**Kick-off: laser-guided robot vacuum and mop with a self-emptying dock**

Our customers want floors kept clean daily without handling dust. Many have pets, mixed carpet and hard floors, and stairs. We need a robot that sweeps, vacuums and mops, and a dock that charges it and empties its dust. Volume is 100,000 sets a year.

**Robot**
- Passes under furniture with 110 mm of clearance, and turns on the spot in a 400 mm gap.
- Weighs under 4 kg empty.
- Travels at 0.25 m/s or more and crosses bevelled door sills 15 mm high.
- Suction 2,700 Pa. Runs 2.5 hours at its lowest suction setting.
- Carries 0.35 kg of dirt and water together, with room for at least 200 ml of each.
- Stops at stairs. It must notice furniture at a push below 10 N, from the front or the front sides.

**Dock**
- At most 300 mm wide, 260 mm deep and 400 mm high, standing against a wall.
- Empties the robot with 0.16 bar of suction, and takes ten full loads before anyone attends to it. That job must not expose the user to loose dust.
- Runs from 230 V through a two-pin unearthed socket, drawing 950 W at most. It must be double insulated, with flame-retardant materials around the mains parts.

**Environment**
Indoors: hair, grit, damp floors and daily use.

**Cost**
The aim is 130 euros ex works for the pair, packed.

**Our shop**
We are a household appliance maker with a toolroom, plastics moulding, board assembly and final assembly lines. Our regular suppliers cover sheet metal, castings, turned and sintered parts, springs, rubber, foam, extrusions, textiles, glass, motors, batteries and electronics.

## Design

**What the rooms ask of the robot**

I budget 3.5 kg for the empty robot. With 0.35 kg of dirt and water it weighs 38 N. If carpet drags at 15% of that, each 70 mm wheel needs 5.7 N / 2 × 35 mm = 0.1 N m. Sills need several times more for a moment.

The 400 mm gap settles the outline. A D-shaped body 350 mm wide sweeps corners better, but its front corners swing on a radius of 247 mm and need almost 500 mm. A round body turns in its own width. Mine sweeps a 355 mm circle over the bumper's bulge. One side brush reaches 225 mm from the centre, which still leaves about 25 mm of a square corner unswept.

**Emptying through the back**

A dock with a ramp could empty the robot through its belly. Even a ramp reaching 100 mm under the robot would make the dock about 330 mm deep, against 260 allowed. So the robot backs up to a vertical face, and a sprung rubber funnel meets a port in the rear of its dust box. Charging contacts sit on the same face.

The funnel gives way by 6 mm. Its two springs push with about 3 N at rest and 8 N at full travel, while the wheels at rated torque push with 2 × 0.3 / 0.035 = 17 N.

The removable box fills the robot's rear. Dust lies in the middle, clean air passes on one side, and water on the other. Two flaps let one chamber serve both air paths: the inlet opens under the robot's fan, and both open under the dock's.

**Wheels that follow the floor**

Fixed wheels would lose grip when the belly rides on a sill. Each wheel therefore sits on an arm 57.5 mm long that drops 26°, or 25 mm. A spring pulls with 0.35 N/mm × 31.5 mm = 11 N at a 34 mm lever, which gives 6.5 N at the tyre. With the arm's own weight I estimate 8 N. That must stay below the wheel's share of the robot's weight, so that the body rests on its upper stops; that share isn't worked out yet.

A brushed 4 W motor at 4,500 rpm gives 8.5 mN m. Three spur stages of 54.6:1 at about 73% efficiency make that 0.34 N m at 82 rpm, or 0.3 m/s. Brushless motors would last longer, but the cost aim keeps them for the robot's fan.

Acetal gears run against nylon ones, and the two middle gears turn on 2 mm steel pins. At the 0.9 N m peak, the last pinion carries 50 N on a face of 4.8 mm, about 45 MPa. That is close to what moist nylon bears.

**A roller that floats**

The 40 mm roller hangs in its own frame, pivoted 54 mm ahead. It can sink 1.4 mm and rise 5.6 mm, so it follows carpet without lifting the wheels. A folded rubber boot joins its throat to the chassis, where a sliding seal would collect grit.

The 9 W motor gives 15 mN m. Through a 10:44 toothed belt at 90% that is 0.06 N m at 1,300 rpm, against a rating of 0.055. The side brush's 1 W motor gives about 0.04 N m through 25:1, against 0.03.

**Seeing and touching**

The laser scans at 86 mm, under a guard that ends at 98. A 5 V motor turns it at 300 rpm through a round stretch belt of about 4.9:1. That gives 9 mN m before losses, for a 3 mN m rating. Slip rings would turn 45,000 times in one run. I use two coils for power and a light link for data, and no wire twists.

The bumper catches what the laser misses. It floats on four pegs in diamond-shaped windows, which turn a side knock into a backward move against two levers. Each spring gives 2.2 N at 24 mm, against about 35 mm at the lever's nose, so together they resist with about 3 N at first.

The front cliff sensors look down about 20 mm ahead of the trailing caster's contact. Stopping from 0.3 m/s in that distance takes 0.3² / (2 × 0.02) = 2.25 m/s², before any reaction time.

**Energy and water**

Eight cells hold 14.4 V × 5.2 Ah = 75 Wh, an average of 30 W over 2.5 hours. Sixteen cells would bring the robot to about 3.9 kg, leaving hardly any slack.

A small pump feeds a row of nozzles over the mop. The cloth is 5 mm thick in a 4 mm gap, so the robot's weight presses it down. A lifting mop would need another drive, and the cost aim rules that out.

**A tower that must not cave in**

A bin in the dock would release dust when tipped out, so I take a 3 litre bag whose card collar lifts out of a holder. Dust would fall from its open 34 mm inlet on the way out, so a rubber flap hangs behind the hole. The fan can open it with 0.016 N/mm² × 908 mm² = 14.5 N, and when the fan stops, its bend and its weight of 0.02 N shut it. The 900 W fan sits below the bag.

Its 0.16 bar presses on the lid with 0.016 N/mm² × 32,800 mm² = 520 N. A single ABS plate would need about 7.5 mm of thickness to sag only 1 mm, and would cool slowly in the mould. The lid is instead a skin and a 2 mm liner welded to a grid between them. Ribs underneath stiffen the tub's floor.

**Making 100,000 sets**

Injection moulding suits nearly every structural piece at this volume. It asks for walls of mostly 2 to 3 mm, 0.6° of draft, and openings that follow the mould's pull or a slide. Most of these mouldings are ABS. The dock's soleplate, both shells, floor duct, fan screen and the funnel's tube and bracket are ABS V0, as is the riser. Its fan housing is PP V0, and its front panel and light guide are PC V0.

Most seals and the dock's motor filter are cut from foam sheet. The riser and the roller's core are extruded and sawn. Axles are cold headed. Motors, fans, bearings, cells, sensors, the pump and screws are bought to catalogue sizes.

**Leads across moving joints**

The wheel leads cross about 10 mm from their arms' pivots. The roller's lead crosses about 30 mm above its pivot, where the frame moves by only about 4 mm. The box connects through spring pins, so it pulls straight out. The laser, key and battery leads have loops, so each can be plugged in before its part is closed. In the dock, mains wiring stays under a shelf except for the fan's two leads, which pass through a padded hatch.

**Building and servicing**

Wheel arms, roller module, laser unit and caster are built aside. The caster enters the chassis from below. The roller module, the arms and the ducts follow from above, then the main board, the box, the top with the laser unit, and the bumper. Battery, side brush and mop go in from below.

The user draws out the box, unsnaps the roller guard, peels off the cloth and changes the bag. The battery is behind three screws.

**Check against the brief**

- Clearance 110 mm: met, 98 high.
- Turning gap 400 mm: met, 355, with only bristles beyond.
- Under 4 kg: 3.5 kg budgeted, to be weighed.
- Speed: met by calculation, 0.3 m/s against 0.25.
- 15 mm sills: to be tested. The bumper clears 20, and the caster's skids slope at about 40°. The dropped wheels' grip must first be set against the belly's drag.
- Suction 2,700 Pa: the fan's rating; to be tested at the roller. That leaves nothing for filter and ducts once air flows, so a stronger fan is needed if the 2,700 Pa must hold there.
- 2.5 hours: to be tested. Full suction will run much shorter. The drives' draw at the lowest setting has yet to be added up.
- Load and volumes: about 225 ml of dust and 240 ml of water against 200 each, met. Carrying 0.35 kg is to be tested.
- Stairs and the 10 N push: to be tested; side knocks add friction at the pegs. The cliff sensors' reaction time must fit within their 20 mm.
- Dock size: met with the lid shut, 260 × 234 × 349 over contacts and cord bushing. Opened fully, the lid reaches about 30 mm further back, so near a wall it leans on that instead.
- 0.16 bar: to be tested, once the lid's sag and welds are calculated.
- Ten loads: met by volume. The tub leaves the bag about 2.6 litres of room, and 2.6 / 0.225 = 11.6. Clogging is to be tested, and so is whether the inlet's flap still opens against the dust behind it.
- No loose dust: to be tested. The bag holds the dust, and the flap behind its inlet laps the hole by (42 - 34) / 2 = 4 mm all round. It shuts when the fan stops, before the bag leaves its holder. Hair, or dust heaped up to the inlet, could hold it ajar. Level dust reaches the hole's lower edge, 32 mm above the bag's floor, after about 0.6 litres or three loads, so the test needs a full bag. The collar therefore needs a slide over its hole, which isn't in the model yet.
- 950 W: to be tested. The ratings add up to 900 W plus about 25 W for the adapter, which is a thin margin, so the motor must be ordered for at most 925 W, tolerance included.
- Two-pin socket: met, by an unearthed CEE 7/17 plug.
- Double insulation: to be tested. Creepage and clearances aren't shown yet and must be settled before release.
- Flame retardance: missed in part. The soleplate, lower shell, floor duct, cord clamp and fan housing are V0. The upper shell closes the fan's room, and the fan's rubber mounts, the riser, the funnel's tube and bracket, and the foam pads stand in the same rooms, so they are V0 too. So are the motor filter and its screen over the fan's open inlet, and the front panel, light guide, bellows and funnel that border on those rooms. The foam seal at the riser's top, which closes the gap to the fan's room, and the PBT socket of the bag's switch, which reaches into that room, still have no rating, nor have the ABS cleat, PVC bushing and PVC plug on the mains cord. All five must be V0 before release.
- Hair, grit, damp floors and daily use: to be tested. Daily runs make about 910 hours a year, a life that the brushed motors' makers must confirm.
- 130 euros: not costed; the parts list must be priced. Brushed motors, plain bushes, moulded gears and a fixed mop serve it.

Still open: the mop must come off before carpets, which the buyer must be asked about, charging at 0.8 A takes at least 6.5 hours, and the last nylon pinion has little reserve in a stall. The motor bridge's 2 A limit lies above the 1.6 A stall current, so it must be lowered or the pinion widened.

design.py (build123d, millimetres) builds the pieces and their assembly, and ends with product, the parts list, where each made piece names the folder of its shop programs. Its other words: bodies: what moves as one, the first standing still; joins: how the copies of a body hold; joints: a tree, each at 0 in the pose drawn; stops: copies that meet at the end of a range; couples: gears, screws, belts and cables; followers: pushed along until they touch; rolls: how it runs on the floor; springs: their two ends; cables: drawn only; order: each copy with the way it comes from, and how far; show: about six seconds of the product at work; along: threaded on before the wire is fixed; bends: pressed aside as the other moves; limbs: a latch, tab or flap that bends as part of its piece; yearly: how many are made in a year; spec: the ratings, loads, sizes and flows of such a product; drives: what moves each axis; tools: tool points with their payload. Part 1 of 5:

FILE: design.py
"""Laser-guided vacuum and mop robot, backed against its self-emptying dock. The robot looks toward -y; its left is +x."""
from functools import cache
from math import acos, atan2, cos, degrees, dist, hypot, pi, radians, sin, sqrt, tan

from build123d import *

# ---- Mouldings and screws
DRAFT, WALL, PLAY, LAND, TIGHT = 0.6, 2.0, 0.25, 2.8, 0.09
LEAN = tan(radians(DRAFT))
SIDES = (1, -1)
BIG = dict(d=2.9, head=5.5, high=2.4, pilot=2.3, clear=3.3, boss=5.8)  # ISO 7049 ST2.9
SMALL = dict(d=2.2, head=4.0, high=1.8, pilot=1.75, clear=2.5, boss=4.6)  # ISO 7049 ST2.2
TINY = dict(d=2.0, head=3.8, high=1.66, pilot=1.55, boss=4.4)  # 2 x 10, thread-forming
MAGNET, KNURL = (6.0, 3.0), 0.04  # a pinion's bore is by KNURL smaller than its motor's knurled shaft
M2, M25 = dict(d=2.0, head=4.0, high=1.6), dict(d=2.5, head=5.0, high=2.1)  # ISO 7045

# ---- Robot, outside
R, EDGE_R, SKIN = 174.5, 4.0, 2.2
BELLY, RIM_Z, DECK_Z, TOP_Z = 10.0, 22.0, 75.5, 80.0
FLOOR, DECK_TOP = BELLY + WALL, DECK_Z + WALL
GLOSS_R, BUMPER_END, SHELL_END, BUMP = 162.3, 7.0, 14.0, 4.0
SIDE_BUMP = (2.5, 2.3)  # a knock from the side moves the bumper so far across and back
LIP_R, LIP_SHIFT = 165.0, 1.5
BULGE_Z, BULGE_W, BULGE_OUT, BULGE_END = 31.0, 15.0, 3.0, 68.0  # the last in degrees from the nose
EYE_W, EYE_H, EYE_Z = 44.0, 17.0, 53.0
SIDE_EYE_W, SIDE_EYE_H, SIDE_EYE_Y, SIDE_EYE_Z = 17.0, 34.0, -33.0, 48.0
EXHAUST_Y, EXHAUST_Z, EXHAUST_PITCH, EXHAUSTS, EXHAUST_W, EXHAUST_BARS = (40.0, 117.0), 33.2, 8.2, 5, 3.5, (66.0, 94.0)
TURRET_R, TURRET_Z, CAP_Z, COLLAR_R, COLLAR_Z, DISC_D, DISC_T = 36.2, 98.0, 90.0, 38.3, 81.5, 68.0, 0.46
KEY_Y, KEY_L, KEY_W, KEY_PITCH = -129.0, 36.0, 17.0, 18.0
BAND_Z, BAND_OUT = 55.5, 0.4  # the band across the box's back that carries the charging strips

# ---- Chassis
NOSE_R, STEP_R, FRONT_WALL_R, TAIL_R, TUB_Z = 150.0, 158.0, 163.0, 156.0, 35.0
BAY_X, BAY_Y, LEDGE_X = 110.0, 61.2, 102.0
SHELL_POSTS, SHELL_POST_Z = [(-30, -118), (88, -121), (151, 26), (-151, 26), (122, 90), (-122, 90)], 58.0
STRIP_ANGLES, STRIP_SCREW_R, GUIDE_ANGLES, GUIDE_R, GUIDE_D = (-72, -42, -12, 12, 42, 72), 170.3, (-57, -27, 27, 57), 166.0, 3.0
BATTERY_AT, BATTERY = (33.5, -72.5), (74.0, 67.0, 37.5)  # 4S2P of 18650 cells
BATTERY_SOCKET_AT, BATTERY_SOCKET, BATTERY_PAD = (82.0, -91.0), (9.0, 12.0, 16.5), (50.0, 40.0, 4.0)  # the mated pair, 3 ways of 3.96 pitch
PLUG_ROOM, PLUG_ROOM_Z, PLUG_FOOT = (66.0, 91.0, -105.0, -78.0), 38.0, 30.0
WELL_Z, DOOR_Z, DOOR_SCREWS = 52.2, 14.5, [(10, -30), (57, -30), (30, -115)]
BOARD_AT, BOARD, BOARD_Z, BOARD_T = (40.0, -77.0), (120.0, 70.0), 60.0, 1.6
BOARD_POSTS = [(x, y) for x in (2, 65) for y in (-102, -46)]
SOCKETS = {  # at the main board's edges: x, y, the way that the mouth looks, and the number of ways
    "right wheel": (-11, -42, 90, 5), "blower": (12.5, -42, 90, 6), "laser": (28, -42, 90, 6), "roller": (42, -42, 90, 4), "box": (55, -42, 90, 4), "left wheel": (84, -42, 90, 5),
    "speaker": (100, -58, 0, 2), "left side": (100, -85, 0, 4), "battery": (100, -101, 0, 3), "right side": (-20, -96, 180, 4), "side brush": (-20, -106, 180, 2),
    "right front": (12, -112, -90, 4), "keys": (30, -112, -90, 4), "bumper": (50, -112, -90, 6), "left front": (78, -112, -90, 4)}
LEAD_Z, KEY_SOCKET_Y, KEY_TRAVEL = BOARD_Z + BOARD_T + 2.4, -10.0, 1.0
KEY_BOARD, KEY_BOARD_Z, KEY_POSTS, TACT_H = (40.0, 30.0), 67.0, [(s * 15.5, KEY_Y) for s in SIDES], 5.0
CLIFF_R, CLIFF_ANGLE, CLIFF_EAR, CLIFF_FLANGE, CLIFF_LENS = 153.0, 13.0, 14.0, (18.0, 9.0), (14.0, 6.0, 4.5)
CLIFFS = [  # x, y, the way that the ear looks, and the seat's height: two in the nose's ramp, well ahead of the caster, and one before each wheel, clear of the brush's hub
    *((s * CLIFF_R * sin(radians(CLIFF_ANGLE)), -CLIFF_R * cos(radians(CLIFF_ANGLE)), 90 - s * (90 - CLIFF_ANGLE), RIM_Z + 2.2) for s in SIDES), *((s * 119.0, -84.0, 90 + s * 90, 20.0) for s in SIDES)]
LEVER_AT, LEVER_Z, LEVER_T, NOSE_X, LEVER_SPRING_X, LEVER_SEAT_Y = (70.0, -138.0), 39.0, 4.0, 40.0, 46.0, -125.0
SWITCH_HOLES, SWITCH_T, SWITCH_REACH, SWITCH_PRESS, LEAF_TIP = 6.5, 5.8, 6.6, 0.8, 5.0
BUMP_SWITCH_AT = (LEVER_AT[0] - 2 - SWITCH_REACH, LEVER_AT[1] + 11 + LEAF_TIP)
FLOOR_RIBS = [((-80, -14), (80, -14)), ((-104, -56), (-72, -56)), ((74.5, -56), (104, -56)), ((74.5, -70), (104, -70)), ((-60, -14), (-60, -50)), ((34, -14), (34, -35)),
              ((-80, -104), (-24, -104)), ((-70, -104), (-70, -137)), ((70, -110), (70, -137))]
LEAD_FORKS, FORK_TOP = [(-38, -26), (-68, -26)], 25.0
SPEAKER_AT, SPEAKER_D = (129.0, 63.0), 23.0
CASTER_Y, CASTER_D, CASTER_W, TRAIL, FORK_R, FORK_Z, SKIRT_Z, SOCKET_Z, STEM_D, STEM_Z = -133.5, 24.0, 14.0, 5.0, 21.5, 26.0, 17.0, 31.2, 5.0, 42.0

# ---- Wheel modules
WHEEL_D, WHEEL_W, TRACK, TREADS, HUB_D, AXLE_D, DROP = 70.0, 16.0, 230.0, 24, 62.0, 6.0, 26.0
WHEEL_STAGES = [(0.6, 10, 38), (0.7, 12, 46), (0.8, 12, 45)]  # module, pinion, wheel
GEAR_X = [sum(m * (a + b) / 2 for m, a, b in WHEEL_STAGES[:k]) for k in range(4)]
ARM, AXLE_Z, GEAR_PINS = GEAR_X[-1], WHEEL_D / 2, [(x, 0) for x in GEAR_X[1:3]]
CASE_X, CASE_H, CASE_NOSE, CASE_TAIL, CUP_D, STUB_D = 124.5, 12.5, 16.5, 22.0, 32.0, 8.0
CASE_SCREWS, MOTOR_HOLES, PIN_HOLE, PIN_Z, PIN_BOSS_Z = [(20, 15.5), (20, -15.5), (ARM + 23, 0)], 8.0, 1.98, 1.2, 5.0
GEAR_BORE, GEAR_SEAT_D, GEAR_HUB_Z, PINION_Z, PINION_CAP = 2.15, 5.0, 8.2, 2.4, 0.9
TUB_X, TUB_Y, ROOF_Z, HUMP_Z = (103.5, 144.5), (-78.0, 41.0), 58.5, 72.0
HOUSING_SCREWS = [(99.5, -36), (149, -36), (124, 45.5)]
HOOK_R, HOOK_W, HOOK_T, WHEEL_SPRING_L = 34.0, 7.0, 3.5, 78.0
WHEEL_SPRING_TENSION = 0  # its coils are wound just open, so that its pull comes from its stretch alone
HOOK_X = CASE_X + CASE_H + HOOK_T / 2
FINGER_X, FINGER_R, FINGER_T = 129.0, 29.5, 2.0
LEAF_RISE = ROOF_Z + WALL + SWITCH_T - 1.1 - AXLE_Z  # the leaf's upper edge over the pivot: the finger has pressed it in when the arm hangs on its lower stop
DROP_SWITCH_AT = (FINGER_X + 2.5 - LEAF_TIP, LEAF_RISE * tan(radians(DROP)) + (FINGER_T - HOOK_W / 2) / cos(radians(DROP)) + SWITCH_REACH - ARM)

# ---- Roller, side brush, fan and laser
ROLLER_Y, ROLLER_D, ROLLER_L, CORE_D, CORE_BORE = 22.0, 40.0, 171.0, 22.0, 13.0
ROLLER_Z, HOOD_R, HOOD_X, GUARD_Z = ROLLER_D / 2, 21.5, 86.3, 3.0
FRAME_PIVOT_Y, FLOAT, TRUNNION_D, CAP_X, CAP_SCREW_Y = -32.0, (-1.5, 6.0), 6.0, 89.6, -40.0
THROAT_Y, BOOT_Y, BOOT, BOOT_LAND, BOOT_T, BOOT_FOLD = 59.65, (47.5, 57.4), (42.0, 16.0), 4.0, 0.85, 3.0
SCRAPER, SCRAPER_AT = (170.0, 10.0, 1.0), (43.7, 8.3)
GUARD_HOOKS, GUARD_PEGS, CATCH_OUT, CATCH_Z = [(26, -1), (-26, -1), (62, 1), (-62, 1)], [(s * 70, ROLLER_Y - 25.3) for s in SIDES], 27.5, 33.0
BELT_TEETH, BELT_PITCH, BELT_SPAN, BELT_ANGLE, BELT_CASE_H = (10, 44), 2.0, 39.5, 143.0, 11.5  # GT2
BELT_SCREWS, SQUARE, MOTOR_FLANGE = [(22, 13), (22, -13)], 5.6, (2.0, 3.0)
BRUSH_AT, BRUSH_L, BRUSH_TURN, SIDE_TURN, SIDE_Z, SIDE_H = (-100.0, -101.0), 83.0, 175.0, -20.0, 24.6, 10.4
SIDE_STAGES, SIDE_SPAN, SIDE_SCREWS, SIDE_HOLES, SIDE_PIN_Z = [(0.6, 10, 50), (0.6, 10, 50)], 18.0, [(9, 20.5), (30, -17.5)], 8.5, -2.6
FAN_AT, FAN_D, FAN_Z, FAN_H = (-44.0, -72.0), 64.0, 16.0, 33.0
DUCT_X, DUCT_W, DUCT_Z, DUCT_TOP, DUCT_SCREWS = -70.0, 34.0, 51.8, 70.0, [(-22, -35), (-16, -104), (-81, -73)]  # the screws stand all round the blower, so that its gasket is squeezed evenly
MUFFLER_Z, MUFFLER_WALL, MUFFLER_SCREWS, MUFFLER, MUFFLER_R, MUFFLER_ANGLE = (27.0, 49.1, 74.0), 1.6, [(-47, -19), (-118.5, 78)], (47.0, 44.0, 10.0), 157.0, 156.0
AERIAL, AERIAL_AT, NAVIGATOR_AT = (10.0, 40.0, 0.3), (DUCT_X, 20.0), (-6.0, -76.0)
LASER_Z, LASER_POSTS, LASER_MOTOR_AT, LASER_HOLES = 63.0, [(37, -21.5), (-37, -21.5), (0, 43)], (36.0, 27.0), 8.0
DRUM_R, PULLEY_R, CORD_D, CORD_Z, HEAD_Z, SCAN_Z, LASER_TURN, VANES, MOTOR_SCREW_Z = 28.0, 5.0, 1.8, 69.0, 75.5, 86.0, 20.0, 15, LASER_Z + 1.1

# ---- Dust and water box
BOX_X, BOX_Y, BOX_R, BOX_Z, BOX_TOP = 110.0, 62.0, 174.0, 12.1, 72.0
BOX_FLOOR, CHAMBER_X, CHAMBER_Y, FILTER_Z, FILTER = BOX_Z + WALL, 45.0, 138.0, 48.0, (92.0, 75.4, 10.0)
PORT_Z, PORT, FLAP_FRAME, FLAP_PIN_Y, FLAP_PIN_Z, FLAP_OPEN = 28.1, (40.0, 16.0), (54.0, 27.0), 4.6, 10.4, 70.0
LID_PIVOT, LID_R, LID_Y, SEAT_Z, CATCH_W, BUMP_Z, CATCH_BEND, DUST_LID_OPEN = (146.3, 70.4), 3.6, 141.0, 69.9, 14.0, 58.0, 5.0, 94.0
LATCH_Y, LATCH_W, LATCH_Z, LATCH_TRAVEL, BARB_Y, GRIP = (152.0, 162.2, 170.4), 38.0, 50.5, 3.2, (155.5, 159.5), (32.0, 6.5)
PUMP_AT, PUMP_D, TUBE_SPAN, BARB_PITCH, FILL_AT, FILL_D = (56.0, 74.5), 14.0, 13.0, 7.0, (78.0, 118.0), 16.0
VALVE_AT = (PUMP_AT[0] + TUBE_SPAN, PUMP_AT[1] - BARB_PITCH / 2)
PLUG_AT, PLUG, CHANNEL_X = (66.0, 56.0), (14.0, 6.0), 50.0
STRIP_FROM, STRIP_TO, STRIP_W, STRIP_T, STRIP_CORNER = 7.5, 31.5, 10.0, 0.3, 4.0
MOP_Z, MOP_T, MOP_R, MOP_X, MOP_PEGS, NOZZLES = 4.0, 5.0, 168.0, 135.0, [(s * 75, 105) for s in SIDES], range(-65, 66, 26)

# ---- Dock, outside
DOCK_Y, DOCK_W, DOCK_D, DOCK_R, DOCK_WALL = 291.0, 260.0, 210.0, 98.0, 3.2
FOOT_T, SEAM_Z, RING_Z, DOCK_H, CROWN = 1.0, 177.0, 341.0, 349.0, (3.0, 26.0)
PANEL_W, PANEL_Z, PANEL_R, PANEL_T = 193.0, (5.0, 122.0), 15.0, 1.6
WINDOW, WINDOW_X, WINDOW_Z, CONTACT_X, CONTACT_Z = 32.0, 55.5, 96.0, 46.5, 63.0
LIGHT, LIGHT_Z, NOTCH = (2.5, 9.0), 148.0, (58.0, 13.0, 8.0)
VENT_D, VENT_ROWS, VENT_COLUMNS, VENT_PITCH, VENT_Z = 2.6, 11, 19, (5.6, 6.0), 92.0
MOUTH, THROAT, SPRING_CORE_D = (74.0, 36.0), (30.0, 26.0), 6.4

# ---- Dock, inside
SOLE_Z, SHELF_Z, GUTTER_Z, SHELF_IN = 3.5, 63.0, 56.0, 14.0
SOLE_POSTS, FEET = [(92, -50), (-92, -50), (78, 66), (-78, 66)], [(x, y) for x in (-60, 60) for y in (-72, 80)]
TIER_POSTS, TIER_Z = [(68, -54), (-68, -54), (68, 54), (-62, 58)], 130.0
TUB, TUB_FLOOR = (208.0, 164.0, 70.0), SEAM_Z + 2.8
HINGE_AT, HINGE_CUT, LID_OPEN, KNUCKLE_D, KNUCKLE_W, KNUCKLE_X = (98.6, 337.5), (94.0, 331.8), 100.0, 5.8, 3.0, 13.0
KNUCKLES = [KNUCKLE_X + k * (KNUCKLE_W + PLAY) for k in range(9)]  # of each of two hinges; the tier has the even ones, the lid the odd
LINER_Z, LID_RIBS, TUB_RIBS, TUB_RIB_Z, STAND_OFFS, STAND_OFF_H = RING_Z - 2.5, (range(-75, 76, 30), (-40, 0, 40)), ((28, 52, 82), (28,)), SEAM_Z - 10, (0, 24, 54, 76, 106), 14.0
RISER_AT, RISER_D, RISER_Z, ELBOW_Z, HOLDER_X, HOLDER_TOP = (-76.0, 22.0), 37.0, (46.0, 205.0), 250.0, -48.0, 325.0
COLLAR_W, COLLAR_H, HOLDER_SCREWS, LID_MAGNETS = 72.0, (205.0, 334.0), [(HOLDER_X + 6.5, y) for y in (-61, 68)], [(s * 74, -85) for s in SIDES]
FUNNEL_TRAVEL, WING_Y, BRACKET_Y, PEG_X, BELLOWS_Y = 6.0, -78.0, -64.0, 26.0, (-42.0, -24.0)
FLARE_Y = (-113.5, -106.0, -104.0, -84.0)  # the rigid mouth: its collar, its flange, and its flare down to the throat
BRACKET_SCREWS, BRACKET_Z = [(s * 39, -57) for s in SIDES], 11.0
TURBINE_D, TURBINE_Z, FAN_CUP_R, FAN_SPLIT, FAN_SCREWS, CUP_SCREWS = 100.0, (73.0, 133.0, 159.0), 56.0, 125.0, (60, 120, 240, 300), [(0, 44), (0, -44)]
SCREEN_D, SCREEN_H, SCREEN_SLOTS, SCREEN_SCREWS, MOTOR_FILTER, MOTOR_FILTER_Z = 72.0, 18.0, 15, [(0, 41), (0, -41)], (64.0, 8.0), TUB_FLOOR + 3
PAD, PAD_AT = (28.0, 44.0, 96.0), (92.0, -21.0)
CORD_BAY, CLEAT_POSTS, CORD_AT = (124.0, 18.0, 120.0, 88.0), [(s * 22, 85) for s in SIDES], (48.0, 9.3)
MAINS_D, BUSHING, UPSTAND_Y, CLAMP_Y, CLAMP_T, CLAMP_BITE = 6.0, (11.6, 8.0), (91.5, 94.0), 77.0, 3.0, 0.2  # the bushing's flanges and neck are square
CLAMP_SCREWS, CLAMP_Z, HATCH, HATCH_AT, HATCH_SLOT = [(CORD_AT[0] + s * 8, CLAMP_Y) for s in SIDES], CORD_AT[1] + MAINS_D / 2, (36.0, 34.0), (81.0, 29.0), (66.0, 22.0)
DOCK_BOARD, DOCK_BOARD_Y, DOCK_BOARD_Z = (130.0, 86.0), -74.0, 70.0
POWER_BOARD, POWER_AT, POWER_Z = (70.0, 70.0), (64.0, 6.0), 11.0
POWER_POSTS = [(POWER_AT[0] + a * 30, POWER_AT[1] + b * 30) for a in SIDES for b in SIDES]
DOCK_SOCKETS, DOCK_SOCKET_Z = {"bag": -30, "contacts": -14, "relay": 14, "supply": 30}, 145.0  # near the board's upper edge, where fingers reach them
TERMINALS, TERMINAL_PITCH, TERMINAL_Z, MOTOR_SOCKET_AT, MOTOR_PITCH = {"adapter": 46, "mains": 64}, 7.5, POWER_Z + BOARD_T + 4, (82.0, 33.0), 7.92
RELAY_SOCKET_AT, MAINS_PLUG_AT, MAINS_PLUG_Z = (74.0, -21.0), (-10.0, 158.0), 15.75
ADAPTER_AT, ADAPTER, ADAPTER_SCREWS = (-8.0, 64.0), (76.0, 30.0, 26.0), [(-51, 64), (35, 64)]


# ======== Sketches and features that the pieces share
def polar(r, angle, about=(0, 0)):
    return (about[0] + r * cos(radians(angle)), about[1] + r * sin(radians(angle)))


def placed(point, angle, about):
    """A point of a module's own plan, in the plan that carries the module."""
    return polar(hypot(*point), angle + degrees(atan2(point[1], point[0])), about)


def both(points):
    return [(s * x, y) for s in SIDES for x, y in points]


def oblong(w, h, r=0, at=(0, 0)):
    with BuildSketch(mode=Mode.PRIVATE) as s:
        with Locations(at):
            RectangleRounded(w, h, r) if r else Rectangle(w, h)
    return s.face()


def rect(x0, x1, y0, y1, r=0):
    return oblong(abs(x1 - x0), abs(y1 - y0), r, ((x0 + x1) / 2, (y0 + y1) / 2))


def disc(d, at=(0, 0), bore=0):
    with BuildSketch(mode=Mode.PRIVATE) as s:
        with Locations(at):
            Circle(d / 2)
            if bore:
                Circle(bore / 2, mode=Mode.SUBTRACT)
    return s.face()


def discs(d, points, bore=0):
    return [disc(d, at, bore) for at in points]


def outline(*points):
    """A closed figure through the points; (x, y, r) rounds that corner."""
    with BuildSketch(mode=Mode.PRIVATE) as s:
        corners = [p[:2] for p in points]
        if sum(a[0] * b[1] - a[1] * b[0] for a, b in zip(corners, corners[1:] + corners[:1])) < 0:
            corners.reverse()
        Polygon(*corners, align=None)
        for x, y, r in (p for p in points if len(p) > 2):
            fillet(s.vertices().sort_by_distance((x, y, 0))[0], r)
    return s.face()


def link(a, ra, b, rb=None):
    """Two circles and their tangents: a slot, if they are alike."""
    rb = rb or ra
    way, spread = degrees(atan2(b[1] - a[1], b[0] - a[0])), degrees(acos((ra - rb) / dist(a, b)))
    with BuildSketch(mode=Mode.PRIVATE) as s:
        with BuildLine():
            ThreePointArc(polar(ra, way + spread, a), polar(ra, way + 180, a), polar(ra, way - spread, a))
            Line(polar(ra, way - spread, a), polar(rb, way - spread, b))
            ThreePointArc(polar(rb, way - spread, b), polar(rb, way, b), polar(rb, way + spread, b))
            Line(polar(rb, way + spread, b), polar(ra, way + spread, a))
        make_face()
    return s.face()


def pill(w, h, at=(0, 0)):
    dx, dy = max(w - h, 0) / 2, max(h - w, 0) / 2
    return link((at[0] - dx, at[1] - dy), min(w, h) / 2, (at[0] + dx, at[1] + dy))


def teeth(module, count, turn=0):
    """An involute gear, 20 deg, with a tooth at the angle turn. Pinions are shifted by +0.3 and wheels by -0.3."""
    shift, alpha = (0.3 if count < 17 else -0.3), radians(20)
    pitch = module * count / 2
    base, tip, root = pitch * cos(alpha), pitch + module * (0.9 + shift), pitch - module * (1.25 - shift)
    involute = lambda r: tan(acos(base / r)) - acos(base / r)
    half = lambda r: degrees(module * (pi / 2 + 2 * shift * tan(alpha) - 0.12) / (2 * pitch) + involute(pitch) - involute(max(r, base)))
    low = base + 0.02 if base > root + 0.05 else root
    edges = []
    for k in range(count):
        a, step = turn + 360 * k / count, 360 / count
        flank = lambda s: [polar(r, a + s * half(r)) for r in (low, 0.6 * low + 0.4 * tip, tip)]
        edges += [Edge.make_three_point_arc(*flank(-1)), Edge.make_line(flank(-1)[2], flank(1)[2]), Edge.make_three_point_arc(*flank(1)[::-1])]
        gap = [polar(low, a + half(low)), polar(root, a + half(low)), polar(root, a + step - half(low)), polar(low, a + step - half(low))]
        edges += [Edge.make_line(p, q) for p, q in zip(gap, gap[1:]) if dist(p, q) > 1e-6]
    return Face(Wire(edges))


def pitch_r(count):
    """Tip radius of a GT2 pulley."""
    return count * BELT_PITCH / (2 * pi) - 0.25


def belt_teeth(count):
    return disc(2 * pitch_r(count)) - discs(1.15, [polar(pitch_r(count) - 0.2, 360 * (k + 0.5) / count) for k in range(count)])


def pad(sketches, start, end, along="z", draft=DRAFT, mode=Mode.ADD):
    """Extrudes from start to end, narrowing by the draft. The sketch lies in x, y (along z), y, z (along x) or x, z (along y)."""
    plane, sign = {"z": (Plane.XY, 1), "x": (Plane.YZ, 1), "y": (Plane.XZ, -1)}[along]
    base, solids = plane.offset(sign * start), []
    way = base.z_dir * sign * (end - start)
    for face in [f for s in (sketches if isinstance(sketches, list) else [sketches]) for f in s.faces()]:
        solid = Solid.extrude(base * face, way)
        if draft:
            walls = [f for f in solid.faces() if abs(f.normal_at().dot(base.z_dir)) < 0.5]
            solid = solid.draft(walls, Plane(base.origin, z_dir=way), draft)
        solids.append(solid)
    add(solids, mode=mode)


def pocket(sketches, mouth, floor, along="z", draft=DRAFT):
    pad(sketches, mouth, floor, along, draft, Mode.SUBTRACT)


def hole(sketches, start, end, along="z"):
    pad(sketches, start, end, along, 0, Mode.SUBTRACT)


def flat(sketches, start, end, along="z"):
    pad(sketches, start, end, along, 0)


def spin(*points, mode=Mode.ADD, seam=90, arc=360):
    """Revolves a figure of (radius, height) about z."""
    revolve(Rot(0, 0, seam) * (Plane.XZ * outline(*points)), Axis.Z, arc, mode=mode)


def bore(d, points, mouth, floor):
    """Straight holes with a lead-in."""
    hole(discs(d, points), mouth, floor)
    pocket(discs(d + 0.6, points), mouth, mouth + (0.29 if floor > mouth else -0.29), draft=45)


def seat(d, mouth, floor, at, cored):
    """A bush's seat: cored small, then reamed 0.03 under size."""
    pocket(disc(d + 0.6, at), mouth, mouth - 0.6, draft=45)
    pocket(disc(d - 0.5, at), mouth, floor, draft=1) if cored else hole(disc(d - 0.03, at), mouth, floor)


def bosses(points, root, top, screw=BIG, along="z", floor=None):
    """Screw bosses, their pilots cored down to the wall and led in by a chamfer."""
    way = 1 if top > root else -1
    pad(discs(screw["boss"], points), top, root - way * 0.5, along, -DRAFT)
    pocket(discs(screw["pilot"] + 0.06, points), top, root if floor is None else floor, along)
    pocket(discs(screw["pilot"] + 0.6, points), top, top - way * 0.29, along, 45)


def towers(points, back, top):
    """Tall screw bosses, cored from the back of their wall."""
    way = 1 if top > back else -1
    pad(discs(6.6, points), top, back + way * 0.5, draft=-DRAFT)
    pad(discs(3.6, points), top - way * 12, back, draft=-DRAFT, mode=Mode.SUBTRACT)
    hole(discs(BIG["pilot"], points), top, top - way * 10)


def wells(points, mouth, foot):
    """Hollow posts down which a screw and its driver go."""
    way = 1 if foot > mouth else -1
    pad(discs(9.8, points), foot, mouth + way * 0.5, draft=-DRAFT)
    pad(discs(6.6, points), foot - way * WALL, mouth, draft=-DRAFT, mode=Mode.SUBTRACT)
    hole(discs(BIG["clear"], points), foot, foot - way * WALL)


def switch_holes(at, angle):
    """The first takes a screw, the second a peg."""
    return [polar(s * SWITCH_HOLES / 2, angle + 90, at) for s in SIDES]


def wall_r(z):
    """Outer radius of the robot's side wall at a height."""
    return R - LEAN * (z - RIM_Z)  # the mould's draft


def box_front(z):
    return BOX_Y + LEAN * (BOX_TOP - z)


def handed(part, side):
    return part if side > 0 else mirror(part, Plane.YZ)


# ======== Robot: shell, top, turret and bumper
def make_upper_shell():
    lip = TOP_Z - SKIN
    with BuildPart() as p:
        spin((R, RIM_Z), (wall_r(TOP_Z), TOP_Z, EDGE_R), (GLOSS_R + 0.3, TOP_Z), (GLOSS_R + 0.3, DECK_Z), (GLOSS_R + 2.5, DECK_Z), (GLOSS_R + 2.6, lip),
             (wall_r(lip) - SKIN, lip, EDGE_R - SKIN), (R - SKIN, RIM_Z), seam=-90)
        pocket(rect(-200, 200, -200, SHELL_END), TOP_Z + 1, RIM_Z - 1)
        # The deck, whose front ledge carries the bumper's lip
        flat([disc(2 * GLOSS_R + 2), disc(2 * 168.8, (0, LIP_SHIFT)) & rect(-200, 200, -200, SHELL_END + 2)], DECK_Z, DECK_TOP)
        flat(disc(2 * (R - SKIN), bore=2 * GLOSS_R + 2) & rect(-200, 200, SHELL_END + 0.1, 19.5), DECK_Z, lip + 0.5)
        # Tongues that close the gaps behind the bumper's ends
        pad([outline((s * 166.1, -4), (s * 168.5, -4), (s * 168, 15), (s * 172.7, 15), (s * 172.4, 17.8), (s * 165.5, 17.8)) for s in SIDES], DECK_Z, RIM_Z + 3)
        pocket(rect(-BOX_X - 1, BOX_X + 1, 110, 200), RIM_Z - 1, BOX_TOP + 2.4)
        with BuildPart(mode=Mode.SUBTRACT):  # the exhaust slots, each crossed by two sunk bars
            for s in SIDES:
                flat([pill(EXHAUST_Y[1] - EXHAUST_Y[0], EXHAUST_W, (sum(EXHAUST_Y) / 2, EXHAUST_Z + k * EXHAUST_PITCH)) for k in range(EXHAUSTS)], s * 180, s * 120, "x")
            with BuildPart(mode=Mode.SUBTRACT):
                spin((0, RIM_Z), (R - 1, RIM_Z), (wall_r(TOP_Z) - 1, TOP_Z), (0, TOP_Z), seam=-90)
                hole(oblong(400, 400) - [oblong(400, 2, 0, (0, y)) for y in EXHAUST_BARS], RIM_Z, TOP_Z)
        pad([rect(x - 0.6, x + 0.6, -sqrt(160 ** 2 - x * x), -46) for x in (-105, -24, 24, 52, 78, 105)] + [rect(-140, 140, -55.6, -54.4)], DECK_Z, DECK_Z - 2.5)  # ribs
        bosses(SHELL_POSTS, DECK_Z, SHELL_POST_Z)
        bosses(LASER_POSTS, DECK_Z, LASER_Z + WALL)
        bosses(KEY_POSTS, DECK_Z, KEY_BOARD_Z + BOARD_T, SMALL)
        hole([disc(2 * COLLAR_R + 0.4), pill(KEY_W + 0.6, KEY_L + 0.6, (0, KEY_Y)), rect(-8, 8, BARB_Y[0] - 0.6, BARB_Y[1] + PLAY)], DECK_Z, DECK_TOP)
    return p.part


def make_gloss_top():
    with BuildPart() as p:
        spin((COLLAR_R + 0.2, DECK_TOP), (GLOSS_R, DECK_TOP), (GLOSS_R - 0.05, TOP_Z, 0.8), (COLLAR_R + 0.25, TOP_Z))
        hole(pill(KEY_W + 0.5, KEY_L + 0.5, (0, KEY_Y)), DECK_TOP, TOP_Z)
    return p.part


def make_key_cap():
    keys = [(0, s * KEY_PITCH / 2) for s in SIDES]
    with BuildPart() as p:
        pad(pill(KEY_W, KEY_L), DECK_Z, TOP_Z)
        fillet(p.edges().group_by(Axis.Z)[-1], 0.4)
        flat(pill(KEY_W + 4, KEY_L + 4), DECK_Z - 1.2, DECK_Z)
        pocket(pill(KEY_W - 2.6, KEY_L - 2.6), DECK_Z - 1.2, TOP_Z - 1.4)
        pad([oblong(4.8, 1.1, 0, at) + oblong(1.1, 4.8, 0, at) for at in keys], TOP_Z - 1.4, KEY_BOARD_Z + BOARD_T + TACT_H)  # stems
    return p.part


SLIT = [(TURRET_R + 0.8, DECK_Z - WALL), (TURRET_R + 0.8, COLLAR_Z), (TURRET_R + 0.2, COLLAR_Z), (TURRET_R, CAP_Z), (TURRET_R - 1, CAP_Z), (TURRET_R - 1, TURRET_Z - 2)]


def make_turret_guard():
    under = DECK_Z - WALL
    with BuildPart() as p:
        spin((0, TURRET_Z - DISC_T), (DISC_D / 2 + 0.15, TURRET_Z - DISC_T), (DISC_D / 2 + 0.15, TURRET_Z), (TURRET_R - 0.1, TURRET_Z, 1.6), (TURRET_R, CAP_Z),
             (TURRET_R - 1.9, CAP_Z), (TURRET_R - 2, TURRET_Z - 2.4), (0, TURRET_Z - 2.4), seam=45)
        spin((TURRET_R + 0.3, under), (COLLAR_R + 1.7, under), (COLLAR_R + 1.7, DECK_Z), (COLLAR_R, DECK_Z), (COLLAR_R - 0.07, COLLAR_Z, 0.9), (TURRET_R + 0.2, COLLAR_Z), seam=45)
        with BuildPart():  # four posts
            spin((TURRET_R - 4.9, under), *SLIT, (TURRET_R - 5.2, TURRET_Z - 2), seam=45)
            pad(oblong(99, 3) + oblong(3, 99), TURRET_Z - 2, under, mode=Mode.INTERSECT)
        blend = rect(-4.2, 4.2, CAP_Z - 2.8, CAP_Z) - discs(6, both([(4.2, CAP_Z - 2.8)]))
        for along in "xy":  # they blend into the cap
            with BuildPart():
                spin((TURRET_R - 1.9, under), *SLIT[:4], (TURRET_R - 1.9, CAP_Z), seam=45)
                pad(blend, -50, 50, along, 0, Mode.INTERSECT)
        flat([disc(10.4, at) - disc(2 * COLLAR_R) for at in LASER_POSTS], under, DECK_Z)  # lugs round the laser's bosses
        hole(discs(6.4, LASER_POSTS), under, DECK_Z)
    return p.part


def make_turret_disc():
    with BuildPart() as p:
        flat(disc(DISC_D), 0, DISC_T)
    return p.part


def strip_screws():
    return [polar(STRIP_SCREW_R, a - 90) for a in STRIP_ANGLES]


def make_bumper():
    lip, crest = TOP_Z - SKIN, wall_r(BULGE_Z) + BULGE_OUT
    with BuildPart() as p:
        spin((R, RIM_Z), (wall_r(TOP_Z), TOP_Z, EDGE_R), (GLOSS_R, TOP_Z), (GLOSS_R, lip + 0.15), (wall_r(lip) - SKIN, lip, 1), (R - SKIN, RIM_Z))
        hole(disc(2 * LIP_R, (0, -LIP_SHIFT)), lip, TOP_Z)
        pocket(disc(2 * LIP_R + 0.8, (0, -LIP_SHIFT)), TOP_Z, TOP_Z - 0.4, draft=45)
        pocket(rect(-200, 200, BUMPER_END, 200), TOP_Z + 1, RIM_Z - 1)
        # The low bulge that meets the furniture first, fading into the wall at each end
        with BuildPart() as bulge:
            spin((R - 1.2, BULGE_Z - BULGE_W / 2 - 1), (crest, BULGE_Z - 3.5, 4), (crest - 0.08, BULGE_Z + 3.5, 4), (R - 1.4, BULGE_Z + BULGE_W / 2 + 1))
            ends = [polar(r, s * a - 90) for s, r, a in ((1, 200, 0), (1, 240, 40), (1, crest + 1.5, BULGE_END - 4), (1, R - 2, BULGE_END + 1), (-1, R - 2, BULGE_END + 1), (-1, crest + 1.5, BULGE_END - 4), (-1, 240, 40))]
            pad(outline(*ends), RIM_Z, BULGE_Z + BULGE_W, draft=0, mode=Mode.INTERSECT)
            pad(pill(2 * R * sin(radians(BULGE_END + 1)), BULGE_W + 2.4, (0, BULGE_Z)), 0, -200, "y", 0, Mode.INTERSECT)
        pocket(pill(EYE_W + 2, EYE_H + 2, (0, EYE_Z)), -R - 1, -R + 6, "y", 20)
        for s in SIDES:
            pocket(pill(SIDE_EYE_W + 3, SIDE_EYE_H + 3, (SIDE_EYE_Y, SIDE_EYE_Z)), s * R, s * (R - 9), "x", 18)
        pad(discs(5.3, strip_screws()), RIM_Z + 9, RIM_Z)
        hole(discs(SMALL["pilot"], strip_screws()), RIM_Z, RIM_Z + 7.5)
    return p.part


def pane(sketch, back, along):
    """A window's pane: flat behind, and in front curved to the inside of the bumper."""
    with BuildPart() as p:
        flat(sketch, back, back * 1.06, along)
        spin((0, RIM_Z), (R - SKIN, RIM_Z), (wall_r(TOP_Z) - SKIN, TOP_Z), (0, TOP_Z), mode=Mode.INTERSECT)
    return p.part


def make_front_window():
    return pane(pill(EYE_W + 5, EYE_H + 5, (0, EYE_Z)), -169, "y")


def make_side_window():
    """Built looking toward -y, like the front one, and turned to its place."""
    return pane(pill(SIDE_EYE_W + 6, SIDE_EYE_H + 6, (0, SIDE_EYE_Z)), -170, "y")


def make_bumper_strip():
    """The bumper floats on four pegs. Its springs centre it in the vees of these windows, whose flanks turn a knock from the side into a move back."""
    (across, back), r = SIDE_BUMP, GUIDE_D / 2 + 0.15
    ways = [(0, 0), (across, -back), (0, -BUMP), (-across, -back)]
    with BuildSketch() as window:
        add(outline(*[(x, y - 0.15) for x, y in ways]))
        offset(amount=r)
    with BuildPart() as p:
        # Its underside clears a sill of 20, and its inner edge stops the bumper on the chassis
        spin((STEP_R + 1, RIM_Z - WALL), (R - 1.4, RIM_Z - WALL), (R, RIM_Z - 0.8), (R, RIM_Z), (STEP_R + 1, RIM_Z))
        hole([rect(-200, 200, -40, 200) + discs(2 * STEP_R + 0.06, ways[1:])], RIM_Z - WALL, RIM_Z)
        hole([Pos(*polar(GUIDE_R, a - 90)) * window.face() for a in GUIDE_ANGLES] + discs(SMALL["clear"], strip_screws()), RIM_Z - WALL, RIM_Z)
        pocket(discs(4.4, strip_screws()), RIM_Z - WALL, RIM_Z - WALL + 1.1, draft=45)
    return p.part


def make_bumper_lever():
    reach, half = NOSE_X - LEVER_AT[0], LEVER_T / 2
    tip = -sqrt((wall_r(LEVER_Z + half) - SKIN - 2.05) ** 2 - NOSE_X ** 2) - LEVER_AT[1]
    with BuildPart() as p:
        plan = disc(9) + link((0, 0), 2, (reach, 0)) + link((reach, 0), 2, (reach, tip)) + link((0, 0), 2, (0, 13))
        flat(plan - disc(4.9), -half, half)
        flat(disc(3, (LEVER_SPRING_X - LEVER_AT[0], 0)), 1.5, 5.5, "y")
    return p.part


def coil(outer, wire, length):
    with BuildPart() as p:
        flat(disc(outer, bore=outer - 2 * wire), 0, length)
    return p.part


SPRINGS = {  # outer diameter, wire, fitted length, free length, active coils
    "lever": (4.6, 0.4, LEVER_SEAT_Y - LEVER_AT[1] - 2, 16.0, 7), "wheel": (7.0, 0.8, WHEEL_SPRING_L, 46.5, 43),
    "latch": (6.0, 0.5, 25.9, 32.0, 10), "funnel": (6.0, 0.5, BRACKET_Y - WING_Y, 17.5, 8)}


def make_lever_spring():
    return coil(*SPRINGS["lever"][:3])


def make_wheel_spring():
    return coil(*SPRINGS["wheel"][:3])


def make_latch_spring():
    return coil(*SPRINGS["latch"][:3])


def make_funnel_spring():
    return coil(*SPRINGS["funnel"][:3])


# ======== Robot: chassis
def tub_plan(side, inset=0):
    return rect(side * (TUB_X[0] + inset), side * (TUB_X[1] - inset), TUB_Y[0] + inset, TUB_Y[1] - inset, 4.5 - inset)


def plug_room(grow=0):
    """The pocket beside the battery for its plug and the slack of its lead."""
    x0, x1, y0, y1 = PLUG_ROOM
    return rect(x0, x1 + grow, y0 - grow, y1 + grow, 1.5 + grow)


def door_plan(grow=0):
    plan = oblong(BATTERY[0] + 5 + 2 * grow, BATTERY[1] + 5 + 2 * grow, 3 + grow, BATTERY_AT) + plug_room(1.5 + grow)
    return plan + [link(at, 5 + grow, (at[0], (at[1] + BATTERY_AT[1]) / 2)) for at in DOOR_SCREWS]


def socket_plan(grow=0):
    return oblong(BATTERY_SOCKET[0] + 2 * grow, BATTERY_SOCKET[1] + 2 * grow, 1 + grow, BATTERY_SOCKET_AT)


def side_screws():
    return [placed(at, SIDE_TURN, BRUSH_AT) for at in SIDE_SCREWS]


def at_cliff(cliff, figure):
    return Pos(*cliff[:2]) * Rot(0, 0, cliff[2]) * figure


def cliff_screw(cliff):
    return polar(CLIFF_EAR, cliff[2], cliff[:2])


@cache
def bowl(inset):
    """The underside: a step under the bumper in front, a slope behind."""
    k, flange = inset, RIM_Z + 0.2
    with BuildPart(mode=Mode.PRIVATE) as tail:
        spin((0, BELLY + k), (TAIL_R - k / 4, BELLY + k), (R - 2.4 * k, RIM_Z - 1.5 - 0.1 * k), (R - 2.4 * k, RIM_Z + k), (0, RIM_Z + k), seam=-90)
        pad(rect(-200, 200, SHELL_END + k, 200), RIM_Z + k, BELLY, mode=Mode.INTERSECT)
    with BuildPart(mode=Mode.PRIVATE) as p:
        spin((0, BELLY + k), (NOSE_R - 0.4 * k, BELLY + k), (STEP_R - k - 0.03, RIM_Z - WALL + 0.4 * k), (STEP_R - k, flange + k), (FRONT_WALL_R - k, flange + k),
             (FRONT_WALL_R - k - 0.15 + 0.15 * k, TUB_Z + k), (0, TUB_Z + k))
        pocket(rect(-200, 200, SHELL_END + 1 + k, 200), TUB_Z + 3, BELLY - 1)
        add(tail.part)
    return p.part

def make_chassis():
    caster, caps = (0, CASTER_Y), both([(CAP_X, CAP_SCREW_Y)])
    with BuildPart() as p:
        add(bowl(0))
        add(bowl(WALL), mode=Mode.SUBTRACT)
        flat(disc(2 * FRONT_WALL_R, bore=2 * STEP_R - 2) & rect(-200, 200, SHELL_END, SHELL_END + 1.3), RIM_Z - 1, RIM_Z + 0.2)
        with BuildPart() as inside:
            # Wheel tubs, the walls of the box's bay, the caster's socket and the posts that stand on the slope
            pad([tub_plan(s) - tub_plan(s, WALL) for s in SIDES], TUB_Z, BELLY, draft=-DRAFT)
            pad(rect(-BAY_X - 2.7, BAY_X + 2.7, BAY_Y - 2.7, 170) - rect(-BAY_X, BAY_X, BAY_Y, 200) & disc(2 * (R - 4)), BELLY, DECK_Z - 0.1)
            pad(disc(2 * FORK_R + 5.6, caster), BELLY, SOCKET_Z + WALL)
            webs = [link((s * x, y), 1.8, (s * min(max(x, TUB_X[0]), TUB_X[1]), min(y, TUB_Y[1]))) for s in SIDES for x, y in [*HOUSING_SCREWS, SHELL_POSTS[2]]]
            pad(webs, TUB_Z, BELLY, draft=-DRAFT)
            wells(SHELL_POSTS, BELLY, SHELL_POST_Z)
            bosses(both(HOUSING_SCREWS), FLOOR + 1, TUB_Z)
            pad(discs(BIG["boss"] + 0.5, both(HOUSING_SCREWS)), BELLY, FLOOR + 1, draft=0)
            pad(discs(7, both([LEVER_AT])), LEVER_Z - LEVER_T / 2 - 0.15, BELLY, draft=-DRAFT)
            for cliff in CLIFFS:  # the cliff sensors' wells
                pad(at_cliff(cliff, oblong(CLIFF_FLANGE[0], CLIFF_FLANGE[1] + 1, 2) + link((CLIFF_LENS[0] / 2, 0), 0.8, (CLIFF_EAR, 0)) + disc(SMALL["boss"], (CLIFF_EAR, 0))), cliff[3], BELLY, draft=-DRAFT)
            pad([rect(x - 7, x + 7, y + 4, TUB_Y[0] + 1) for x, y, _, z in CLIFFS[2:]], CLIFFS[2][3], BELLY, draft=-DRAFT)
            with BuildPart(mode=Mode.SUBTRACT):
                flat(disc(400), 0, RIM_Z + 0.4)
                add(bowl(0.5), mode=Mode.SUBTRACT)
        pad(discs(4.6, both([LEVER_AT])), LEVER_Z - 3, LEVER_Z + LEVER_T / 2 + 0.15, draft=0)
        pocket(discs(SMALL["pilot"] + 0.06, both([LEVER_AT])), LEVER_Z + 3, LEVER_Z - 6)
        pad(discs(3.4, both([LEVER_AT])), LEVER_Z - 8, BELLY, draft=-DRAFT, mode=Mode.SUBTRACT)
        pad(discs(6.6, SHELL_POSTS), SHELL_POST_Z - WALL, BELLY, draft=-DRAFT, mode=Mode.SUBTRACT)
        # Tabs whose pegs hold the bumper against its springs
        flat([link(polar(FRONT_WALL_R - 0.5, a - 90), 1.4, polar(GUIDE_R, a - 90), 2.4) for a in GUIDE_ANGLES], RIM_Z + 0.2, RIM_Z + 2.2)
        flat(discs(GUIDE_D, [polar(GUIDE_R, a - 90) for a in GUIDE_ANGLES]), RIM_Z - WALL, RIM_Z + 0.2)
        # Battery well, with the rebate for its door and the posts of the main board
        pad(door_plan(2.2), BELLY + 0.5, DOOR_Z + WALL)
        pad(oblong(BATTERY[0] + 6, BATTERY[1] + 6, 4, BATTERY_AT), DOOR_Z, WELL_Z + WALL)
        pad(plug_room(WALL), DOOR_Z, PLUG_ROOM_Z + WALL)
        pocket(door_plan(PLAY), BELLY, DOOR_Z)
        pocket(plug_room(), DOOR_Z, PLUG_ROOM_Z)
        hole(socket_plan(0.1), PLUG_ROOM_Z, PLUG_ROOM_Z + WALL)
        pocket(oblong(BATTERY[0] + 2, BATTERY[1] + 2, 2, BATTERY_AT), DOOR_Z, WELL_Z)
        hole([oblong(3, 40, 1.4, (BATTERY_AT[0] + x, BATTERY_AT[1])) for x in (-18, -9, 0, 9, 18)], WELL_Z, WELL_Z + WALL)
        pad(discs(BIG["boss"], DOOR_SCREWS), DOOR_Z + 1, DOOR_Z + 11)
        hole(discs(BIG["pilot"], DOOR_SCREWS), DOOR_Z, DOOR_Z + 9.3)
        bosses(BOARD_POSTS, WELL_Z + WALL, BOARD_Z, floor=WELL_Z + 0.8)
        # Caster
        pad(rect(-5, 9, CASTER_Y + FORK_R, BATTERY_AT[1] - BATTERY[1] / 2 - 2), DOOR_Z + 1, SOCKET_Z + WALL - 0.5)  # the web between its socket and the battery well
        pocket(disc(2 * FORK_R + 1.6, caster), BELLY, SOCKET_Z)
        pad(disc(STEM_D + 4.4, caster), SOCKET_Z + 1, STEM_Z)
        hole(disc(STEM_D + PLAY, caster), SOCKET_Z, STEM_Z)
        # Openings and saddles of the wheels and the roller
        for s in SIDES:
            hole(rect(s * (TUB_X[0] + 2.4), s * (TUB_X[1] - 2.4), -54, TUB_Y[1] - 2.4, 2), BELLY - 1, FLOOR + 3)
            hole(disc(CUP_D + 2 * PLAY, (-ARM, AXLE_Z)), s * (TUB_X[0] - 1), s * (TUB_X[0] + 3), "x")
            hole(disc(STUB_D + PLAY, (-ARM, AXLE_Z)), s * (TUB_X[1] - 3), s * (TUB_X[1] + 1), "x")
            pad(oblong(3, 12, 0, (s * (CAP_X - 1.6), FRAME_PIVOT_Y - 0.5)), ROLLER_Z, FLOOR, draft=-DRAFT)  # it runs into the boss of its cap
            hole(disc(TRUNNION_D + PLAY, (FRAME_PIVOT_Y, ROLLER_Z)), s * (CAP_X - 4), s * (CAP_X + 2), "x")
            pad(oblong(4, 3, 0, (s * (HOOD_X - 2), FRAME_PIVOT_Y + 18)), ROLLER_Z - 4 + 16.5 * sin(radians(FLOAT[0])), FLOOR, draft=-DRAFT)
            pad(oblong(4, 4, 0, (s * (HOOD_X - 2.4), FRAME_PIVOT_Y - 10)), ROLLER_Z - 4 - 11 * sin(radians(FLOAT[1])), FLOOR, draft=0)
        bosses(caps, FLOOR, ROLLER_Z, SMALL)
        hole(rect(-97, TUB_X[0] - 1.2, ROLLER_Y - 31.5, ROLLER_Y + 31.5, 3) + rect(-36, 36, 40, BOOT_Y[1]), BELLY, FLOOR)
        # The bay: open below between its ledges, and notched for the throat, the duct and the box's plug
        hole(rect(-LEDGE_X, LEDGE_X, BAY_Y, 200), BELLY - 1, FLOOR + 1)
        pad(rect(-BAY_X, BAY_X, 90, 200), FLOOR, RIM_Z + 1, draft=-DRAFT, mode=Mode.SUBTRACT)
        for x, w, z in ((0, 74, FLOOR), (DUCT_X, DUCT_W + 9, DUCT_Z - 4), (PLUG_AT[0], PLUG[0] + 0.5, PLUG_AT[1] - PLUG[1] / 2)):
            pocket(oblong(w, 8, 0, (x, BAY_Y - 1)), DECK_Z, z)
        # Across the first notch stands the wall that has the boot on its front and the box's seal on its back
        lean = LEAN * (PORT_Z - BELLY)
        pad(rect(-40, 40, BOOT_Y[1] - lean, THROAT_Y + lean), BELLY, PORT_Z + THROAT_SEAL[0][1] / 2 + 1)
        hole(boot_plan(), BOOT_Y[1] - 1, THROAT_Y + 1, "y")
        # Ribs, and forked posts that hold the right wheel's lead
        pad([link(a, 0.7, b) for a, b in FLOOR_RIBS], FLOOR + 5, FLOOR - 0.5, draft=-DRAFT)
        pad([oblong(2, 8, 0, at) for at in LEAD_FORKS], FORK_TOP, FLOOR, draft=-DRAFT)
        pocket([oblong(4, 3.2, 0, at) for at in LEAD_FORKS], FORK_TOP, FORK_TOP - 6)
        # Fan, duct and side brush
        pad(disc(48, FAN_AT, 44.6), FLOOR, FAN_Z + 3)
        pad([oblong(1.6, 2.4, 0, (FAN_AT[0] + x, FAN_AT[1] + FAN_D / 2 + 0.2)) for x in (-FAN_D / 2 - 0.9, -11.1)], FAN_Z + 18, FLOOR, draft=-DRAFT)  # they hold the blower's outlet
        towers(DUCT_SCREWS, BELLY, DUCT_Z)
        towers(MUFFLER_SCREWS, BELLY, MUFFLER_Z[1] - WALL)
        bosses(side_screws(), FLOOR, SIDE_Z)
        # Sensors, switches, spring seats and speaker
        for cliff in CLIFFS:
            window = at_cliff(cliff, oblong(CLIFF_LENS[0] + 0.3, CLIFF_LENS[1] + 0.3, 1))
            hole(window, cliff[3], cliff[3] - LAND)
            pocket(window, cliff[3] - LAND, BELLY - 1, draft=-DRAFT)
            bore(SMALL["pilot"], [cliff_screw(cliff)], cliff[3], cliff[3] - 6)
        screws, pegs = (both([at]) for at in switch_holes(BUMP_SWITCH_AT, 180))
        pad([link(a, 1.3, b) for a, b in zip(screws, pegs)], LEVER_Z - SWITCH_T / 2, FLOOR, draft=-DRAFT)
        bosses(screws, FLOOR, LEVER_Z - SWITCH_T / 2, TINY, floor=LEVER_Z - 15)
        flat(discs(2, pegs), LEVER_Z - SWITCH_T / 2, LEVER_Z)
        for s in SIDES:
            seat = oblong(9.4, 5, 0, (s * LEVER_SPRING_X, LEVER_SEAT_Y - 0.5)) - oblong(5, 8, 0, (s * LEVER_SPRING_X, LEVER_SEAT_Y - 4))
            pad(seat, LEVER_Z + 0.01, FLOOR, draft=-0.55)
            pad(seat, LEVER_Z + 0.01, LEVER_Z + 3.5, draft=0)
        pad(disc(SPEAKER_D + 3, SPEAKER_AT, SPEAKER_D + 0.2), FLOOR - 0.5, FLOOR + 2.5, draft=0)
        hole([disc(9.8, BRUSH_AT)] + discs(2, [SPEAKER_AT] + [polar(6, a, SPEAKER_AT) for a in range(0, 360, 60)]), BELLY, FLOOR)
    return p.part


def make_battery_door():
    with BuildPart() as p:
        flat(door_plan(), BELLY, FLOOR)
        pad(discs(9.6, DOOR_SCREWS) + [oblong(BATTERY[0] - 8, 1.2, 0, (BATTERY_AT[0], BATTERY_AT[1] + y)) for y in (-27, 27)], FLOOR, DOOR_Z)
        pocket(discs(6.4, DOOR_SCREWS), BELLY, DOOR_Z - WALL)
        hole(discs(BIG["clear"], DOOR_SCREWS), BELLY, DOOR_Z)
    return p.part


def make_battery_pad():
    return block(*BATTERY_PAD)


def make_caster_fork():
    """Its skirt ends within the nose's ramp, and its cheeks slope down to the wheel as skids."""
    cheek, axle, toe = CASTER_W / 2 + 0.4, (TRAIL, CASTER_D / 2), 3.5
    with BuildPart() as p:
        pad([rect(s * (cheek - 0.15), s * (cheek + 2.35), -20, 20) & disc(2 * FORK_R - 2) for s in SIDES], FORK_Z, toe)
        pad(outline((-19.3, FORK_Z), (-19.3, SKIRT_Z), (-toe, toe, 6), (TRAIL + 4, toe, 6), (19.3, SKIRT_Z), (19.3, FORK_Z)), -FORK_R, FORK_R, "x", 0, Mode.INTERSECT)
        spin((0, FORK_Z + WALL), (FORK_R - 0.12, FORK_Z + WALL, 2), (FORK_R, SKIRT_Z), (FORK_R - 1.8, SKIRT_Z), (FORK_R - 1.9, FORK_Z), (0, FORK_Z))
        pad(disc(STEM_D + 4.4), FORK_Z + WALL, SOCKET_Z - 0.05)
        bore(STEM_D - 0.06, [(0, 0)], FORK_Z, SOCKET_Z)
        hole(disc(3 - TIGHT, axle), -11, 11, "x")
    return p.part


def make_caster_wheel():
    r, half = CASTER_D / 2, CASTER_W / 2
    with BuildPart() as p:
        spin((1.62, -half), (3.4, -half), (3.5, -1), (r - 2.5, -1), (r - 2.4, -half), (r - 0.6, -half, 1), (r, 0), (r - 0.6, half, 1), (r - 2.4, half), (r - 2.5, 1), (3.5, 1), (3.4, half), (1.62, half))
    return p.part


STEM_HEAD, CLIP_T = (4.0, 1.3), 0.7  # DIN 6799 4
STEM_PROFILE = [(0, FORK_Z - STEM_HEAD[1]), (STEM_HEAD[0], FORK_Z - STEM_HEAD[1]), (STEM_HEAD[0], FORK_Z), (STEM_D / 2, FORK_Z), (STEM_D / 2, STEM_Z + 2.6), (STEM_D / 2 - 0.4, STEM_Z + 3), (0, STEM_Z + 3)]


def make_caster_stem():
    with BuildPart() as p:
        spin(*STEM_PROFILE)
        hole(disc(8, bore=4), STEM_Z + 0.2, STEM_Z + 0.25 + CLIP_T)
    return p.part


# ======== Wheel modules
# An arm's own z runs outward from the case's back, and its x from the pivot to the axle
def case_plan(inset=0):
    return link((0, 0), CASE_NOSE - inset, (ARM, 0), CASE_TAIL - inset)


def make_gear_case(cored=False):
    axle, shoulder = (ARM, 0), TUB_X[0] + WALL + 0.5 - CASE_X
    with BuildPart() as p:
        pad(case_plan(), 0, CASE_H)
        pocket(case_plan(WALL), CASE_H, WALL)
        pad(discs(SMALL["boss"] + 0.4, CASE_SCREWS), 0, CASE_H)
        pocket(discs(SMALL["pilot"] + 0.06, CASE_SCREWS), CASE_H, WALL)
        # The motor's cup is the arm's inner journal
        pad(disc(CUP_D + 2.4), 0, shoulder)
        flat(disc(2 * CASE_NOSE + 1.4, bore=2 * CASE_NOSE - 2), 0, WALL)
        pad(disc(CUP_D + 0.05), shoulder, shoulder - 4.5)
        pocket(disc(28.6), shoulder - 4.5, 0)
        pad(disc(14.4, axle), 0, -8)
        seat(10, WALL, -8, axle, cored)
        pad(discs(5, GEAR_PINS), WALL, PIN_BOSS_Z)
        bore(PIN_HOLE, GEAR_PINS, PIN_BOSS_Z, PIN_Z)
        hole([disc(10.1), *discs(2.8, [(0, s * MOTOR_HOLES) for s in SIDES])], -8, WALL)
    return p.part


def make_gear_cover(side=1):
    top = CASE_H + WALL
    with BuildPart() as p:
        flat(case_plan() + discs(SMALL["boss"] + 0.4, CASE_SCREWS), CASE_H, top)
        pad(link((0, side * 12), HOOK_W / 2, (0, side * HOOK_R)), CASE_H, CASE_H + HOOK_T)
        shoulder = TUB_X[1] - WALL - 0.5 - CASE_X
        pad(disc(STUB_D + 3), top, shoulder)
        pad(disc(STUB_D + 0.04), shoulder, shoulder + 3.5)
        pocket(disc(4.6), shoulder + 3.5, top)
        pad(disc(GEAR_SEAT_D + 4, (ARM, 0)), CASE_H, 9)
        bore(GEAR_SEAT_D + PLAY, [(ARM, 0)], 9, CASE_H + 0.6)
        pad(discs(5, GEAR_PINS), top, top + WALL)
        bore(2.05, GEAR_PINS, CASE_H, PIN_Z + 14.1)
        pad(case_plan(WALL + 0.1) - case_plan(WALL + 1.6) - rect(8, ARM, -30, 30), CASE_H, CASE_H - 1.2, draft=8)  # the lips that centre it in the case
        pad(rect(-HOOK_W / 2, FINGER_T - HOOK_W / 2, side * FINGER_R, side * HOOK_R), CASE_H, FINGER_X - CASE_X)  # the finger that works the drop switch
        hole([*discs(SMALL["clear"], CASE_SCREWS), disc(2.4, (0, side * HOOK_R))], CASE_H, CASE_H + HOOK_T)
    return p.part


def make_left_gear_cover():
    return make_gear_cover(1)


def make_right_gear_cover():
    return make_gear_cover(-1)


def pinion_length(motor):
    return MOTORS[motor][4] - PINION_Z + PINION_CAP


def pinion(stage, motor):
    """It is pressed on until the shaft's end meets the floor of its bore."""
    with BuildPart() as p:
        flat(teeth(*stage[:2]), 0, pinion_length(motor))
        bore(MOTORS[motor][3] - KNURL, [(0, 0)], 0, pinion_length(motor) - PINION_CAP)
    return p.part


def make_wheel_pinion():
    return pinion(WHEEL_STAGES[0], "wheel")


def driven_teeth(stage):
    return teeth(stage[0], stage[2], 180 + 180 / stage[2])


def cluster(big, big_z, small, small_z, ends):
    """A wheel and the next stage's pinion in one, to run on a 2 mm pin. Where its lower end lies within the teeth, it is recessed over the pin's boss."""
    low = min(big_z[0], small_z[0])
    with BuildPart() as p:
        flat(driven_teeth(big), *big_z)
        flat(teeth(*small[:2]), *small_z)
        flat(disc(4.2), *ends)
        flat(disc(5.8), max(big_z[1], small_z[1]), ends[1])
        if ends[0] > low:
            pocket(disc(5.5), low, ends[0])
        bore(GEAR_BORE, [(0, 0)], *ends)
    return p.part


def make_first_gear():
    return cluster(WHEEL_STAGES[0], (2.7, 6.2), WHEEL_STAGES[1], (6.2, 12), (PIN_BOSS_Z + 0.15, CASE_H - 0.15))


def make_second_gear():
    return cluster(WHEEL_STAGES[1], (8, 11.8), WHEEL_STAGES[2], (2.5, 8), (PIN_BOSS_Z + 0.15, CASE_H - 0.15))


def make_axle_gear():
    with BuildPart() as p:
        flat(driven_teeth(WHEEL_STAGES[2]), 2.6, 7.4)
        pocket(disc(28, bore=10), 7.4, 5)
        flat(disc(10), SHOULDER_Z, GEAR_HUB_Z)
        bore(GEAR_SEAT_D - 0.08, [(0, 0)], SHOULDER_Z, GEAR_HUB_Z)
    return p.part


WHEEL_FACE, SHOULDER_Z = TRACK / 2 - WHEEL_W / 2 - CASE_X, WALL + 0.15
# The gear's seat is stepped down, so that its knurl passes through the bush, and the gear stops on the shoulder
AXLE_PROFILE = [(0, WHEEL_FACE), (4.5, WHEEL_FACE), (4.5, WHEEL_FACE + 1.6), (AXLE_D / 2, WHEEL_FACE + 1.6), (AXLE_D / 2, SHOULDER_Z - 0.2), (GEAR_SEAT_D / 2, SHOULDER_Z + 0.3),
                (GEAR_SEAT_D / 2, CASE_H - 0.5), (GEAR_SEAT_D / 2 - 0.5, CASE_H), (0, CASE_H)]


def make_axle():
    with BuildPart() as p:
        spin(*AXLE_PROFILE)
    return p.part
